# Long-nosed pruning snips

## Who and why
Home growers and market gardeners thin fruit, pick bunches and cut flowers for hours at a time. Ordinary pruners are too bulky to reach a stalk inside a bunch. We want light one-handed snips that open by themselves and lock shut.

## Goals
- **Reach:** the front 60 mm, shut, passes through a gap 25 mm wide and 8 mm high.
- **Opening:** tips at least 30 mm apart. Open handles no more than 110 mm across at mid-grip, for small hands.
- **Cutting:** no more than 90 N at mid-grip for a fresh 5 mm green stem pushed deep between the blades, or a 3 mm stalk at the tips.
- **Tired hands:** closing empty takes no more than 10 N at mid-grip.
- **Carrying:** shut and locked, fits a pouch 220 x 70 x 25 mm. No more than 130 g. The lock stays attached to the tool.
- **Finding:** easy to see when dropped in grass.

## Abuse and upkeep
- Survives a 200 N squeeze at mid-grip, whether shut or jammed on a stem deep between the blades.
- Survives handles forced apart with 100 N at mid-grip.
- Does not work loose in use. The owner can take up wear with one ordinary household tool.
- Used outdoors in damp and sap; wiped and oiled afterwards.
- Not for dry wood or wire.

## Business
- 200,000 a year.
- Factory cost no more than $2.00, packed, for a shelf price near $10.

## Who makes it
- A hand-tool factory.
- Assembly is at a bench with ordinary hand tools, without presses.
- Our toolroom can build no more than one sliding side core into any tool.

---

## What the hand and the stalk ask for

I take 8 MPa as the cutting strength of a green stem, to be tested. A 5 mm stem then needs 19.6 mm² × 8 = 157 N at the edge, and a 3 mm stalk 57 N.

The 60 mm reach must be clear of the pivot's hardware, which has a radius of about 5 mm. The pivot therefore sits at least 65 mm behind the tip, and I choose 70 mm. With 130 mm behind it, the tool is 200 mm long and mid-grip falls 80 mm from the pivot.

A 90 mm nose in the same length would leave about 60 mm of lever. The 3 mm stalk at the tip would then take 57 × 90 / 60 = 85 N before spring and friction, which together add about 10 N. That misses 90 N.

## Choosing the layout

| Question | Chosen | Rejected, and why |
|---|---|---|
| Cut | two pointed blades that cross | blade on an anvil: must meet along its whole length at once, and presses the stalk flat |
| Pivot | keyed bolt and lock nut | rivet: needs a press, and the owner can't reset it |
| Return | wire torsion spring | compression spring: 50 mm behind the pivot the gap grows from 17 to 44 mm, so a free spring would buckle or fall out |
| Lock | wire loop at the tails | catch by the pivot: at 15 mm radius it holds 490 N mm with 33 N; at the tails the loop holds it with 4 N |
| Grip | plastic moulded over a steel tang | push-on sleeves: need their own fastening, and another anchor for the spring |

## Slim blades that still meet

Both blades are stamped from 2.5 mm strip and ground to 2.4 mm. Shut, the nose is 20.4 mm wide at most and 4.8 mm thick.

Each outer face has a bevel about 7 mm wide, then a honed edge of 30°. Each inner face is ground to a lengthwise bow 0.06 mm deep, so the pair bears behind the pivot and where the edges cross. A spring washer bends the blades together there, with an estimated 14 N at the heel and 2 N at the tip.

Behind the pivot each shank is joggled by 1.15 mm. This brings both tangs, and so both handles, into one plane.

## One bolt as pivot, key and stop

The shoulder is 7.3 mm across, with two flats 5.0 mm apart. The rear blade's hole has matching flats at 5.2 mm, so bolt, washers and nut stand still with that blade and use can't unscrew them. The front blade turns on the shoulder's round sides, which face the force of the cut.

The front blade's hole has a waist that meets the flats at 32°, or about 34° with the key's play. The tips are then about 37 mm apart and the handles 89 to 91 mm across at mid-grip. A 25° opening would leave only 29 mm at the tips.

Forcing the handles apart puts 100 × 80 = 8,000 N mm on the flats. They engage the rear blade by 1.9 mm, and the pressure peaks near 890 MPa at their ends. Class 10.9 yields at 940 MPa; class 8.8, at 640 MPa, would be dented.

The nut is run down until the spring washer is flat, then backed off a sixth of a turn. That leaves about 40 N.

## A spring without a post

The 2 mm wire has three and a half turns, 13.4 mm across, floating between the handles. Shut, the handles leave 16.6 mm; a full squeeze leaves about 14 mm.

Each leg ends in a hook, which bears in a notch of the tang and turns in a hole of the handle. I estimate 490 N mm when locked and 190 N mm at the open stop. Friction takes about 110 N mm, so the tool still reopens.

The locked torque means 490 / 29.8 = 16.4 N at each hook. With 48 mm to the far side of the coil, the wire sees about 1,150 MPa, including 1.15 for curvature. At full squeeze it is about 1,200 MPa. Its life isn't shown: the wire's grade must be chosen and its fatigue worked out for daily use.

## Getting 200 N past the notch

The notch cuts into the tang just where the hand's moment is high. A straight tang would keep 4.3 mm of steel below it: 200 × 50 / 7.7 mm³ = 1,300 MPa. A hump inside the finger guard leaves about 8 mm at the narrowest place, and about 400 MPa.

On the shut tool, facing lugs on the shanks meet 2° past the locked position. They carry 200 × 80 / 27.4 = 580 N and stop the tips from crossing further.

With a stem jammed 29 mm from the pivot, the bolt carries 200 + 200 × 80 / 29 = 750 N. On 5.0 × 1.9 mm that is 79 MPa.

## A lock that stays on

A 1.7 mm wire loop hinges in the loop handle's tail and drops into a seat on the catch handle. The spring pulls it in. A degree of squeeze frees it, and it swings round onto the back of its own handle. Its legs pinch the hinge, so it stays where it is put.

## Materials and processes

At 200,000 a year, dedicated dies and moulds are reasonable. The cost limit rules out stainless blades and separate handle pins.

| Piece | Material and process | What the process asks |
|---|---|---|
| Blades | C45, stamped, joggled, hardened to 50–58 HRC, chrome plated, then ground | one thickness, rounded corners, grinding stock |
| Handles | orange PP, moulded over the tangs | parting in the middle plane, draft; the spring's pocket takes the one side core |
| Pivot bolt | 23MnB4, cold headed, thread rolled, hardened, nickel plated | no undercuts; thread ends short of the shoulder |
| Spring | spring steel, bent on a wire former, blackened | coils just clear of each other |
| Lock loop | hard stainless 301, bent on a wire former | one bend radius, in one plane |
| M5 washer, curved spring washer, M5 lock nut | bought | standard sizes |

PP doesn't bond to steel, so it keys through two 3 mm holes in each tang.

## Putting it together

1. Mould each handle onto its finished blade.
2. Slide the slack spring's hooks along the notches until they snap into their holes.
3. Oil the inner faces and cross the blades, wide open.
4. Put the bolt in from the front and close the handles until its flats drop in.
5. Add washer, spring washer and nut, and set the nut.
6. Spread the loop over its hinge and let its ends spring in.
7. Try the cut, the return and the lock.

## Check against the brief

| Target | Verdict |
|---|---|
| Nose through 25 x 8 mm | met: 20.4 x 4.8 mm |
| Tips 30 mm apart, handles within 110 mm | met: 37 mm and 91 mm |
| Cuts within 90 N | to be tested: about 65 N for 5 mm at 29 mm from the pivot, 57 N for 3 mm at the tip |
| Empty closing within 10 N | to be tested: about 7.7 N at full squeeze |
| Pouch 220 x 70 x 25 mm | met: 200 x 60 x 21 mm |
| 130 g | met: 115 g |
| Attached lock | met |
| Seen in grass | met: orange handles |
| 200 N squeeze | steel met by calculation: 400 MPa at the notch, doubled for its root to 800 MPa, against over 1,200 MPa for C45 at 50 HRC; moulded grips to be tested |
| 100 N apart | open: not shown at the bolt's flats, where 890 of 940 MPa leaves only 5% on an estimate, so a longer or wider key must be worked out; moulded grips, and the lock loop when shut, to be tested |
| Stays tight, one household tool | met: keyed bolt, nylon-insert nut, 8 mm spanner |
| Damp and sap | depends on oiling: inner faces and bevels are bare steel, and the spring is only blackened; if it rusts in a damp trial despite oil, it must become stainless |
| Hand tools, one side core | met in layout; snapping in the hooks to be tried |
| $2.00 | not costed: pieces, labour and packing must be priced before tools are ordered; C45, PP, bought fasteners and a spring without a post serve it |

**Weak spots**
- Play on the bolt is 0.2 mm before plating. I estimate 0.01 to 0.31 mm over the production scatter, so some pivots may be stiff and others loose. The hole and the plated shoulder need closer tolerances before release.
- Clean cutting relies on the spring washer closing the blades' bow. This needs first samples.
- A 5 mm stem at the very tip would take about 145 N.

design.py (build123d, millimetres) builds the pieces and their assembly, and ends with product, the parts list, where each made piece names the folder of its shop programs. Its other words: bodies: what moves as one, the first standing still; joins: how the copies of a body hold; joints: a tree, each at 0 in the pose drawn; after: joints that move first; holds_by: the pair that keeps a setting, or hand, or load; flexible: thin and springy; stops: copies that meet at the end of a range; springs: their two ends; order: each copy with the way it comes from, and how far; show: about six seconds of the product at work; stands: false if it is held, hung or bolted down; yearly: how many are made in a year; spec: the ratings, loads, sizes and flows of such a product.

FILE: design.py
"""Long-nose pruning snips, shut and locked.

Blades, handles and spring are drawn about the pivot, tips toward +x, with z = 0 between the blades.
Both levers are drawn the same way up; the rear one is turned over in the assembly.
"""
from math import cos, radians, sin, tan

from build123d import *


def polar(length, angle):
    return Vector(length, 0).rotate(Axis.Z, angle)


# Travel from the locked position, in degrees
SQUEEZE = 2  # until the lugs meet
OPEN = 32  # until the waist of the front blade's hole meets the bolt's flats; their play in the rear blade adds 2
LOOP_FORWARD, LOOP_SWING = 5, 248  # up the catch handle's nose, and round onto the back of its own handle

# Spring: a coil, two bowed legs, a kink into each handle, and a hook that bears on each tang
SPRING_D, COIL_X, COIL_R = 2, -72, 5.7
COIL_TURNS, COIL_PITCH = 3.5, 2.05
WIND_UP = 38  # degrees of preload when locked; some is left at the open stop, and keeps the hooks seated
LEG_SPLAY, BOW_R, BOW_ANGLE = 5, 165, 12
KINK_R, KINK_ANGLE, KINK_LENGTH = 3, 65, 7
BOW_TILT, KINK_CORNER = 15, 2  # each bow leans in from the coil's end to its tang's face; the kink's corner lies past the bow's end
HOOK_R, HOOK_TIP, HOOK_CHAMFER = 3, 5.1, 0.2
COIL_WRAP = 360 * COIL_TURNS - 2 * LEG_SPLAY
COIL_Z = COIL_PITCH * COIL_WRAP / 720
with BuildLine():
    bow = JernArc(Vector(COIL_X, 0) + polar(COIL_R, -90 - LEG_SPLAY), polar(1, -LEG_SPLAY), BOW_R, BOW_ANGLE)
    kink = JernArc(bow @ 1, bow % 1, KINK_R, -KINK_ANGLE)
HOOK = kink @ 1 + (kink % 1) * (KINK_LENGTH + HOOK_R)

# Blades: each inner face is ground to a bow, so that they bear behind the pivot and where the edges cross.
# The spring washer bends them together there, with 14 N at the heel and 2 N at the tip. They are drawn unbent
STRIP, FACE_STOCK = 2.5, 0.1
FACE_BOW, RIDE_X = 0.06, -18  # depth of the bow, which runs from RIDE_X to the tip
BLADE_T = STRIP - FACE_STOCK
TIP_X, TIP_W, EDGE_ANGLE, HEEL = 70, 1.2, 6.5, 11.5
EDGE_START = Vector(0, -TIP_W / 2 - TIP_X * tan(radians(EDGE_ANGLE)))
BEVELS = [(HEEL, 0.25, 15.5), (HEEL + 1.5, 0, 30)]  # the wide bevel and the honed edge: start, land, angle
JOGGLE_WAY, JOGGLE_AT = -133, 12  # brings the shank into the middle plane
JOGGLE_ANGLE, JOGGLE_R = 8, 6
JOGGLE_DROP = STRIP / 2 - FACE_STOCK
JOGGLE_RUN = JOGGLE_DROP / tan(radians(JOGGLE_ANGLE))
JOGGLE_SETBACK = (JOGGLE_R + STRIP / 2) * tan(radians(JOGGLE_ANGLE / 2))
PIVOT_HOLE, KEY_WIDTH, KEY_R, PIVOT_PLAY = 7.5, 5.2, 0.3, 0.2
SHUT_RELIEF = 8  # degrees that the front blade's hole leaves free past the locked position, so that the lugs take the squeeze
NOTCH_R, NOTCH_WAY = 1.5, 125  # the hook's seat in the tang
TANG_Y, TANG_W, TANG_TAPER, TANG_END = -15.5, 9.5, -112, -125
TANG_HOLE, TANG_HOLES = 3, [(-65, TANG_Y), (-95, TANG_Y)]  # the plastic keys through them
NOTCH = Plane(HOOK + (0, NOTCH_R - SPRING_D / 2), x_dir=polar(1, NOTCH_WAY))
# The outline's corners: x, y, radius
SPINE = [(TIP_X, -TIP_W / 2, 0.5), (TIP_X, TIP_W / 2, 0.5), (63.5, 3.7, 25), (10, 10.2, 180), (-5.2, 10.2, 5), (-21, -4.3, 6)]
FRONT_LUG = [(-25.8, -0.8, 1.5), (-31.2, -2.2, 1.5)]
REAR_LUG = [(-30.5, 2.4, 3)]
NOTCH_CORNERS = [(7.7, -NOTCH_R, 1.5), (-NOTCH_R, -NOTCH_R, 1.45), (-NOTCH_R, NOTCH_R, 1.45), (5.6, NOTCH_R, 2)]
FRONT_TANG_END = [(-118, -9, 1.5), (-121, -13, 1.5), (TANG_END, -13, 1.5), (TANG_END, -18.5, 2)]  # clears the loop's hole
REAR_TANG_END = [(TANG_END, -9.5, 2), (TANG_END, -15, 2)]
TANG_HUMP = [(-41, TANG_Y - TANG_W / 2, 12), (-31, -29.5, 3), (-22, -20.2, 5), (-20, -17.2, 3)]  # carries the hand's force round the notch
SHANK = [(-11.5, -15, 40), (0, EDGE_START.Y, 3)]

# Handles
HANDLE_T, DRAFT = 12, 1
INNER_Y, MOUTH_Y, HANDLE_W, BACK_R, EDGE_R = -8.3, -9.4, 15, 6.3, 1.2
BACK_Y = INNER_Y - HANDLE_W
FACE_Y = BACK_Y + BACK_R
# Each corner on the parting line, then on the flat face; a quarter round joins the two outlines
GUARD = [((-37.5, INNER_Y, 1), (-38, INNER_Y - EDGE_R, 1)),
         ((-36, MOUTH_Y, 1), (-36.5, MOUTH_Y - EDGE_R, 1)),
         ((-24.5, MOUTH_Y, 1), (-26, MOUTH_Y - EDGE_R, 0.5)),
         ((-19, -19, 2), (-22, -18.5, 0.5)),
         ((-31, -31.5, 4.5), (-30.5, -27.5, 2.5)),
         ((-40.5, BACK_Y, 12), (-43, FACE_Y, 18))]
LOOP_TAIL = [((-114, BACK_Y, 30), (-113, FACE_Y, 20)),
             ((-130.5, -21.5, 10), (-125, -16, 5)),
             ((-129.5, -2, 6), (-127, -4.5, 4)),
             ((-109, INNER_Y, 40), (-109, INNER_Y - EDGE_R, 35))]
CATCH_TAIL = [((-116, BACK_Y, 14), (-110.5, FACE_Y, 7)),
              ((-128, -17, 6), (-114, -15, 2)),
              ((-128, -7, 3.5), (-114, -9, 1.5)),
              ((-95, INNER_Y, 300), (-95, INNER_Y - EDGE_R, 300))]
FACET_ANGLE, FACET_X, WEB_Z, WEB_R = 28, (-15, -75, -135), 3, 4  # the facet blends into the web of the loop's lobe
LOOP_CREASE, CATCH_CREASE = (-11, -13, -13), (-11, -13.2, -7.5)  # the facet's upper edge at each FACET_X
GRIP_X, GROOVES, GROOVE_X, GROOVE_PITCH = -80, 30, -44, 2.4
GROOVE_W, GROOVE_DEPTH, GROOVE_R, GROOVE_FLANK, GROOVE_RUN_OUT = 1.8, 1.2, 0.4, 5, 1.8
GROOVE_ARCS = [56, 71] + [78] * (GROOVES - 3) + [66]  # the end grooves are shorter
STEADY_PIN, STEADY_D = (-113.5, -14.5), 2  # left by the mould's pins that hold the tang
GATE_WAY, GATE_FLAT = NOTCH_WAY + 90, 0.4  # a small flat on the tail, where the gate is cut
HOOK_HOLE = 2.5  # its wall is in line with the notch's end, and holds the hook upright; the spring's end shows in it
POCKET_FLOOR, POCKET_ROOF = -3.7, 3.6  # the floor lies close under the spring's leg, and keeps the hook up in its hole
TROUGH_Z = -4.6  # the hook snaps in along this trough; opening swings the leg off it, onto the floor
POCKET_FRONT, POCKET_DEPTH = 72, 10  # way and length of its front wall, which the slack spring's leg clears
EYE, EYE_D, EYE_HOLE, DISH_D = Vector(-123, -9.8), 9, 2, 8
EYE_TAPER, DISH_ANGLE = 0.6, 150

# Lock loop
LOOP_D, LOOP_LENGTH, LOOP_WAY, LOOP_KNEE = 1.7, 30, 83.5, 19.5
LOOP_W, LOOP_NECK, LOOP_R, LOOP_END_GAP = 16.5, 15.2, 2 * LOOP_D, 6  # the bends bear on the mouths of the eye's hole
LOOP_PINCH = 2.5  # degrees by which the eye holds each leg open; their friction keeps the loop where it is put
LOOP_SIDE = [(0, LOOP_END_GAP), (0, LOOP_NECK), (LOOP_KNEE, LOOP_W), (LOOP_LENGTH, LOOP_W)]  # length from the hinge, width
SEAT, SEAT_W = EYE + polar(LOOP_LENGTH, LOOP_WAY), LOOP_D + 0.2  # its rear lip stands as high as the wire, and keeps the loop on

# Pivot bolt: M5 x 0.8, for an ISO 7089 washer, a curved spring washer and an ISO 7040 lock nut
HEAD_D, HEAD_H, HEAD_RIM = 10, 2.6, 0.4
THREAD_D, THREAD_PITCH, BOLT_L, BOLT_CHAMFER = 5, 0.8, 14, 0.5
SHOULDER_D, FLATS = PIVOT_HOLE - PIVOT_PLAY, KEY_WIDTH - PIVOT_PLAY
NECK_L = 2 * BLADE_T - 0.5  # the shoulder ends inside the rear blade
WASHER_D, WASHER_HOLE, WASHER_T = 10, 5.3, 1
# The nut is run down until the spring washer is flat, and backed off a sixth of a turn: 40 N, once the blades have given 0.08
SPRING_WASHER_T, SPRING_WASHER_H, SPRING_WASHER_FREE = 0.3, 0.35, 0.8  # thickness, height as fitted and free
NUT_AF, NUT_HEX_H, NUT_COLLAR, NUT_H = 8, 4.7, 7.5, 6.2
MID_Z = BOLT_L - BLADE_T


def outline(corners):
    return FilletPolyline([c[:2] for c in corners], radius=[c[2] for c in corners], close=True)


def blade_corners(lug, tang_end):
    notch = [(*tuple(NOTCH.from_local_coords((u, v)))[:2], r) for u, v, r in NOTCH_CORNERS]
    tang = [(TANG_TAPER, TANG_Y + TANG_W / 2, 20), *tang_end, (TANG_TAPER, TANG_Y - TANG_W / 2, 20)]
    return SPINE + lug + notch + tang + TANG_HUMP + SHANK


def pivot_hole(width, *turns):
    """Room for the bolt's shoulder and its flats, at each of these angles"""
    with BuildSketch() as hole:
        for turn in turns:
            Rectangle(width, 2 * PIVOT_HOLE, rotation=turn)
        Circle(PIVOT_HOLE / 2, mode=Mode.INTERSECT)
        fillet(hole.vertices(), KEY_R)
    return hole.sketch


STOP_HOLE, KEY_HOLE = pivot_hole(FLATS, -OPEN, SHUT_RELIEF), pivot_hole(KEY_WIDTH, 0)


def face_stock():
    """What is ground off the inner face, from the joggle to the tip"""
    with BuildPart() as part:
        with BuildSketch(Plane.XZ):
            with BuildLine():
                arc = SagittaArc((RIDE_X, 0), (TIP_X, 0), FACE_BOW)
                Polyline(arc @ 1, (TIP_X + STRIP, -STRIP), (RIDE_X, -STRIP), arc @ 0)
            make_face()
        extrude(amount=-RIDE_X, both=True)
        split(bisect_by=Plane((0, 0), z_dir=polar(1, JOGGLE_WAY)).offset(JOGGLE_AT), keep=Keep.BOTTOM)
    return part.part


def blade(corners, hole):
    stock = face_stock()
    with BuildPart() as part:
        with BuildSketch():
            with BuildLine():
                outline(corners)
            make_face()
            with Locations(TANG_HOLES):
                Circle(TANG_HOLE / 2, mode=Mode.SUBTRACT)
            add(hole, mode=Mode.SUBTRACT)
        extrude(amount=2 * STRIP, both=True)
        # The strip seen along its joggle
        top = JOGGLE_AT + JOGGLE_SETBACK
        with BuildSketch(Plane.XZ.rotated((0, 0, JOGGLE_WAY))):
            with BuildLine():
                FilletPolyline((-TIP_X, JOGGLE_DROP), (top, JOGGLE_DROP), (top + JOGGLE_RUN, 0), (-TANG_END, 0), radius=JOGGLE_R + STRIP / 2)
                offset(amount=STRIP / 2)
            make_face()
        extrude(amount=-TANG_END, both=True, mode=Mode.INTERSECT)
        # Inner face and bevels
        add(stock, mode=Mode.SUBTRACT)
        for start, land, angle in BEVELS:
            across = Plane(EDGE_START, x_dir=polar(1, EDGE_ANGLE + 90), z_dir=polar(1, EDGE_ANGLE)).offset(start)
            with BuildSketch(across * Pos(0, land) * Rot(0, 0, angle)):
                Rectangle(8 * STRIP, STRIP, align=(Align.CENTER, Align.MIN))
            extrude(amount=TIP_X, mode=Mode.SUBTRACT)
    return part.part


def make_front_blade():
    return blade(blade_corners(FRONT_LUG, FRONT_TANG_END), STOP_HOLE)


def make_rear_blade():
    return blade(blade_corners(REAR_LUG, REAR_TANG_END), KEY_HOLE)


def groove(arc):
    """The room between two round ribs: it rises over arc degrees of the handle's back, and runs out."""
    floor = BACK_R - GROOVE_DEPTH
    with BuildPart() as part:
        with BuildSketch():
            with BuildLine():
                root = CenterArc((0, -floor - GROOVE_R), GROOVE_R, GROOVE_FLANK, 180 - 2 * GROOVE_FLANK)
                crest = TangentArc(root @ 1, (-GROOVE_W / 2, -BACK_R - 0.1), tangent=root % 1)
                mirror(crest, Plane.YZ)
                Polyline([crest @ 1 + step for step in ((0, 0), (0, -0.4), (GROOVE_W, -0.4), (GROOVE_W, 0))])
            make_face()
        with BuildLine(Plane.YZ):
            run = JernArc((-floor, 0), (0, 1), floor, -arc)
            JernArc(run @ 1, run % 1, GROOVE_RUN_OUT, 90)
        sweep()
    return part.part


def half_handle(tail, crease):
    """What both handles share, above the parting plane."""
    grooves = {arc: groove(arc) for arc in set(GROOVE_ARCS)}
    turns = [radians(a) for a in (5, 25, 45, 65, 85)]
    span = cos(turns[0]) - sin(turns[0])
    with BuildPart() as part:
        for turn in turns:
            inward, up = (cos(turns[0]) - cos(turn)) / span, (sin(turn) - sin(turns[0])) / span
            with BuildSketch(Plane.XY.offset(up * HANDLE_T / 2)):
                with BuildLine():
                    outline([tuple(a + (b - a) * inward for a, b in zip(*pair)) for pair in GUARD + tail])
                make_face()
        loft()
        # Flat for the gate
        tail_reach = (Rot(0, 0, -GATE_WAY) * part.part).bounding_box().max.X
        split(bisect_by=Plane((0, 0), z_dir=polar(1, GATE_WAY)).offset(tail_reach - GATE_FLAT), keep=Keep.BOTTOM)
        # Facet along the inner edge
        run = 1 / tan(radians(FACET_ANGLE))
        for x, y in zip(FACET_X, crease):
            with BuildSketch(Plane.YZ.offset(x)):
                with BuildLine():
                    outline([(y - run, HANDLE_T / 2 + 1, 0), (y + run * (HANDLE_T / 2 - WEB_Z), WEB_Z, WEB_R), (0, WEB_Z, 0), (0, HANDLE_T, 0)])
                make_face()
        loft(mode=Mode.SUBTRACT)
        # Grooves and the steady pin's hole
        add([Pos(GROOVE_X - k * GROOVE_PITCH, FACE_Y) * grooves[arc] for k, arc in enumerate(GROOVE_ARCS)], mode=Mode.SUBTRACT)
        with Locations((*STEADY_PIN, STRIP / 2)):
            Cone(STEADY_D / 2 - 0.1, STEADY_D / 2, HANDLE_T / 2, align=None, mode=Mode.SUBTRACT)
    return part.part


def spring_pocket(reach=20):
    """The fan in a handle's mouth in which the spring's leg swings"""
    back = NOTCH_WAY + DRAFT
    apex = NOTCH.origin - polar((NOTCH_R + 0.1) / sin(radians(back - POCKET_FRONT) / 2), (back + POCKET_FRONT) / 2)
    lip = apex + polar(POCKET_DEPTH, POCKET_FRONT)
    with BuildPart() as part:
        with BuildSketch():
            with BuildLine():
                FilletPolyline(apex, lip, lip + polar(reach - POCKET_DEPTH / 2, NOTCH_WAY - DRAFT), apex + polar(reach, back), radius=NOTCH_R, close=True)
            make_face()
        extrude(amount=HANDLE_T, both=True)
        split(bisect_by=Plane(NOTCH.offset(POCKET_ROOF) * Rot(0, -DRAFT, 0)), keep=Keep.BOTTOM)
        # Floor and trough, seen along the notch
        with BuildSketch(NOTCH * Rot(0, DRAFT, 0) * Plane.YZ.location):
            with Locations((0, POCKET_FLOOR + reach)):
                Rectangle(2 * reach, 2 * reach)
            with Locations((0, TROUGH_Z + NOTCH_R)):
                Circle(NOTCH_R)
        extrude(amount=2 * reach, both=True, mode=Mode.INTERSECT)
    return part.part


def handle(half, steel):
    pocket = spring_pocket()
    with BuildPart() as part:
        add(half)
        mirror(about=Plane.XY)
        add([steel, pocket], mode=Mode.SUBTRACT)
        with Locations(HOOK + (0, (HOOK_HOLE - SPRING_D) / 2)):
            Cylinder(HOOK_HOLE / 2, HANDLE_T, align=None, mode=Mode.SUBTRACT)
    return part.part


def make_loop_handle():
    body = half_handle(LOOP_TAIL, LOOP_CREASE)
    with BuildPart() as half:
        add(body)
        # Eye for the loop: a boss, dished round the hole
        with Locations(EYE):
            Cone(EYE_D / 2 + EYE_TAPER, EYE_D / 2, HANDLE_T / 2, align=None)
        with Locations(EYE + (0, 0, HANDLE_T / 2)):
            CounterSinkHole(EYE_HOLE / 2, DISH_D / 2, counter_sink_angle=DISH_ANGLE)
    return handle(half.part, make_front_blade())


def make_catch_handle():
    body = half_handle(CATCH_TAIL, CATCH_CREASE)
    with BuildPart() as half:
        add(body)
        # Seat for the loop, under its wire
        with BuildSketch(Pos(SEAT.X, -SEAT.Y) * Rot(0, 0, -LOOP_WAY) * Pos(-LOOP_D / 2, 0)):
            SlotOverall(3 * SEAT_W, SEAT_W, align=(Align.MIN, Align.CENTER))
        extrude(amount=HANDLE_T / 2, taper=-DRAFT, mode=Mode.SUBTRACT)
    return handle(half.part, make_rear_blade())


def spring_arm():
    """The wire from the coil's end to the hook's tip."""
    leaning = Pos(0, 0, -COIL_Z) * bow.rotate(Axis(bow @ 0, bow % 0), BOW_TILT)
    corner = leaning @ 1 + (leaning % 1) * KINK_CORNER
    with BuildLine() as arm:
        add(leaning)
        FilletPolyline(leaning @ 1, corner, HOOK + (0, 0, corner.Z), HOOK + (0, 0, HOOK_TIP), radius=[KINK_R, HOOK_R])
    return arm.wire()


def make_spring():
    arm = spring_arm()
    coil = [Vector(COIL_X, 0, COIL_Z * k / 30) + polar(COIL_R, -COIL_WRAP * k / 60) for k in range(-30, 31)]
    with BuildPart() as part:
        with BuildLine():
            add([arm, Rot(180, 0, 0) * arm])
            Spline(coil, tangents=[polar(-1, -LEG_SPLAY), polar(1, LEG_SPLAY)], tangent_scalars=(1, 1))
        with BuildSketch(Pos(HOOK + (0, 0, HOOK_TIP))):
            Circle(SPRING_D / 2)
        sweep()
        chamfer(part.faces().filter_by(GeomType.PLANE).edges(), HOOK_CHAMFER)
    return part.part


def loop_corners():
    """The wire's corners from end to end."""
    return [Vector(x, 0, width / 2) for x, width in LOOP_SIDE] + [Vector(x, 0, -width / 2) for x, width in reversed(LOOP_SIDE)]


def make_lock_loop():
    with BuildPart() as part:
        with BuildLine():
            wire = FilletPolyline(loop_corners(), radius=LOOP_R)
        with BuildSketch(wire ^ 0):
            Circle(LOOP_D / 2)
        sweep()
    return part.part


def make_pivot_bolt():
    with BuildPart() as part:
        with BuildSketch(Plane.XZ):
            with BuildLine():
                dome = EllipticalCenterArc((0, HEAD_RIM), HEAD_D / 2, HEAD_H - HEAD_RIM)
                Polyline(dome @ 0, (HEAD_D / 2, 0), (SHOULDER_D / 2, 0), (SHOULDER_D / 2, -NECK_L), (THREAD_D / 2, -NECK_L),
                         (THREAD_D / 2, -BOLT_L), (0, -BOLT_L), dome @ 1)
            make_face()
        revolve()
        chamfer(part.edges().sort_by(Axis.Z)[0], BOLT_CHAMFER)
        # Flats that key it in the rear blade, and stop the front one; the round sides take the cut's force
        with Locations([(side * FLATS, 0) for side in (1, -1)]):
            Box(FLATS, HEAD_D, NECK_L, align=(Align.CENTER, Align.CENTER, Align.MAX), mode=Mode.SUBTRACT)
    return part.part


def make_washer():
    with BuildPart() as part:
        Cylinder(WASHER_D / 2, WASHER_T, align=None)
        Hole(WASHER_HOLE / 2)
    return part.part


def make_spring_washer():
    with BuildPart() as part:
        with BuildSketch(Plane.XZ):
            with BuildLine():
                SagittaArc((-WASHER_D / 2, SPRING_WASHER_T / 2), (WASHER_D / 2, SPRING_WASHER_T / 2), SPRING_WASHER_H - SPRING_WASHER_T)
                offset(amount=SPRING_WASHER_T / 2)
            make_face()
        extrude(amount=WASHER_D, both=True)
        Cylinder(WASHER_D / 2, WASHER_T, mode=Mode.INTERSECT)
        Hole(WASHER_HOLE / 2)
    return part.part


def make_lock_nut():
    with BuildPart() as part:
        with BuildSketch():
            RegularPolygon(NUT_AF / 2, 6, major_radius=False)
        extrude(amount=NUT_HEX_H)
        Cylinder(NUT_COLLAR / 2, NUT_H, align=None)
        fillet(part.edges().sort_by(Axis.Z)[-1], 0.6)
        Hole(THREAD_D / 2)
    return part.part


if __name__ == "__main__":
    front, rear = Pos(0, 0, MID_Z), Pos(0, 0, MID_Z) * Rot(180, 0, 0)
    assembly = Compound(children=[
        front * make_front_blade(),  # Front blade-1
        rear * make_rear_blade(),  # Rear blade-1
        front * make_loop_handle(),  # Loop handle-1
        rear * make_catch_handle(),  # Catch handle-1
        front * Pos(0, 0, BLADE_T) * make_pivot_bolt(),  # Pivot bolt-1
        rear * Pos(0, 0, BLADE_T) * make_washer(),  # Washer-1
        rear * Pos(0, 0, BLADE_T + WASHER_T) * make_spring_washer(),  # Spring washer-1
        rear * Pos(0, 0, BLADE_T + WASHER_T + SPRING_WASHER_H) * make_lock_nut(),  # Lock nut-1
        front * make_spring(),  # Spring-1
        front * Pos(EYE) * Rot(0, 0, LOOP_WAY) * make_lock_loop(),  # Lock loop-1
    ])

product = {
    "name": "Pruning snips",
    "yearly": 200000,
    "pieces": {
        # The inner faces and the bevels are ground after plating: bare steel, oiled
        "Front blade": {"folder": "front_blade", "material": "steel C45", "finish": "chrome"},
        "Rear blade": {"folder": "rear_blade", "material": "steel C45", "finish": "chrome"},
        "Loop handle": {"folder": "loop_handle", "material": "PP", "finish": "#f0552a plastic"},
        "Catch handle": {"folder": "catch_handle", "material": "PP", "finish": "#f0552a plastic"},
        "Pivot bolt": {"folder": "pivot_bolt", "material": "bolt steel 23MnB4", "finish": "nickel",
                       "threads": [{"male": True, "d": THREAD_D, "pitch": THREAD_PITCH, "from": [0, 0, -NECK_L - THREAD_PITCH], "to": [0, 0, -BOLT_L]}]},
        "Spring": {"folder": "spring", "material": "spring steel", "finish": "blackened steel", "flexible": True},
        "Lock loop": {"folder": "lock_loop", "material": "stainless spring steel 301", "finish": "stainless steel", "flexible": True},
        "Washer": {"bought": "ISO7089 M5"},
        "Spring washer": {"bought": f"curved spring washer {WASHER_HOLE} x {WASHER_D} x {SPRING_WASHER_T}, free height {SPRING_WASHER_FREE}, 50 N when flat",
                          "material": "stainless spring steel 301", "finish": "stainless steel", "flexible": True},
        "Lock nut": {"bought": "ISO7040 M5"},
    },
    "bodies": {
        "rear lever": ["Rear blade-1", "Catch handle-1", "Pivot bolt-1", "Washer-1", "Spring washer-1", "Lock nut-1"],
        "front lever": ["Front blade-1", "Loop handle-1"],
        "loop": ["Lock loop-1"],
    },
    "joins": [["Loop handle-1", "Front blade-1", "overmould"], ["Catch handle-1", "Rear blade-1", "overmould"]],

    "joints": [
        # The loop is off the nose after 20 degrees, and out of its seat after a degree of squeeze
        {"name": "open", "type": "hinge", "on": "rear lever", "moves": "front lever", "at": [0, 0, MID_Z], "axis": [0, 0, 1],
         "range": [-SQUEEZE, OPEN], "after": {"unlock": LOOP_SWING}, "holds_by": ["Lock loop-1", "Catch handle-1"]},
        {"name": "unlock", "type": "hinge", "on": "front lever", "moves": "loop", "at": [EYE.X, EYE.Y, MID_Z], "axis": [0, 0, 1],
         "range": [-LOOP_FORWARD, LOOP_SWING], "after": {"open": -SQUEEZE}, "holds_by": ["Lock loop-1", "Loop handle-1"]},
    ],
    "stops": [
        {"joint": "open", "at": -SQUEEZE, "between": ["Front blade-1", "Rear blade-1"]},
        {"joint": "open", "at": OPEN, "between": ["Front blade-1", "Pivot bolt-1"]},
        {"joint": "unlock", "at": -LOOP_FORWARD, "between": ["Lock loop-1", "Catch handle-1"]},
        {"joint": "unlock", "at": LOOP_SWING, "between": ["Lock loop-1", "Loop handle-1"]},
    ],
    "springs": [{"copy": "Spring-1", "from": ["rear lever", [HOOK.X, -HOOK.Y, MID_Z - HOOK_TIP]], "to": ["front lever", [HOOK.X, HOOK.Y, MID_Z + HOOK_TIP]]}],
    "order": [
        {"put": ["Rear blade-1"]},
        {"put": ["Catch handle-1"], "from": [-1, 0, 0], "travel": 110},  # both handles are moulded round their tangs, not pushed on
        {"group": "front lever", "steps": [{"put": ["Front blade-1"]}, {"put": ["Loop handle-1"], "from": [-1, 0, 0], "travel": 110}]},
        {"put": ["Spring-1"], "from": polar(1, -NOTCH_WAY), "travel": 40},  # its hook slides along the notch, and snaps into the hole
        {"put": ["@front lever"], "from": polar(-1, NOTCH_WAY), "travel": 50},  # snapped onto the slack spring's other hook, then crossed over
        {"put": ["Pivot bolt-1"], "from": [0, 0, 1], "travel": 20},  # its thread lines the holes up, and its flats drop in as the handles are shut
        {"put": ["Washer-1"], "from": [0, 0, -1], "travel": 15},
        {"put": ["Spring washer-1"], "from": [0, 0, -1], "travel": 15},
        {"put": ["Lock nut-1"], "from": [0, 0, -1], "travel": 15},
        {"put": ["Lock loop-1"], "path": [polar(2, LOOP_WAY), [-20, 0, 0]]},  # its legs are spread over the eye, and spring into the hole
    ],
    "show": [
        {"move": {"open": -SQUEEZE}, "seconds": 0.4},
        {"move": {"unlock": LOOP_SWING}, "seconds": 0.9},
        {"move": {"open": OPEN}, "seconds": 0.9},
        {"move": {"open": -SQUEEZE}, "seconds": 0.8},
        {"move": {"open": OPEN}, "seconds": 0.9},
        {"move": {"open": -SQUEEZE}, "seconds": 0.8},
        {"move": {"unlock": 0}, "seconds": 0.9},
        {"move": {"open": 0}, "seconds": 0.4},
    ],
    "spec": {"size": [200, 59, None], "grams": 115, "use": "held, outdoor",
             "work": [{"drive": "open", "by": "hand", "out": "open", "travel": OPEN, "newtons": 90 * -GRIP_X}],  # N mm, to cut a 5 mm stem
             "loads": [{"on": "Loop handle-1", "newtons": 200, "way": [0, 1, 0], "at": [GRIP_X, BACK_Y, MID_Z]}]},  # a hard squeeze
    "stands": False,
}
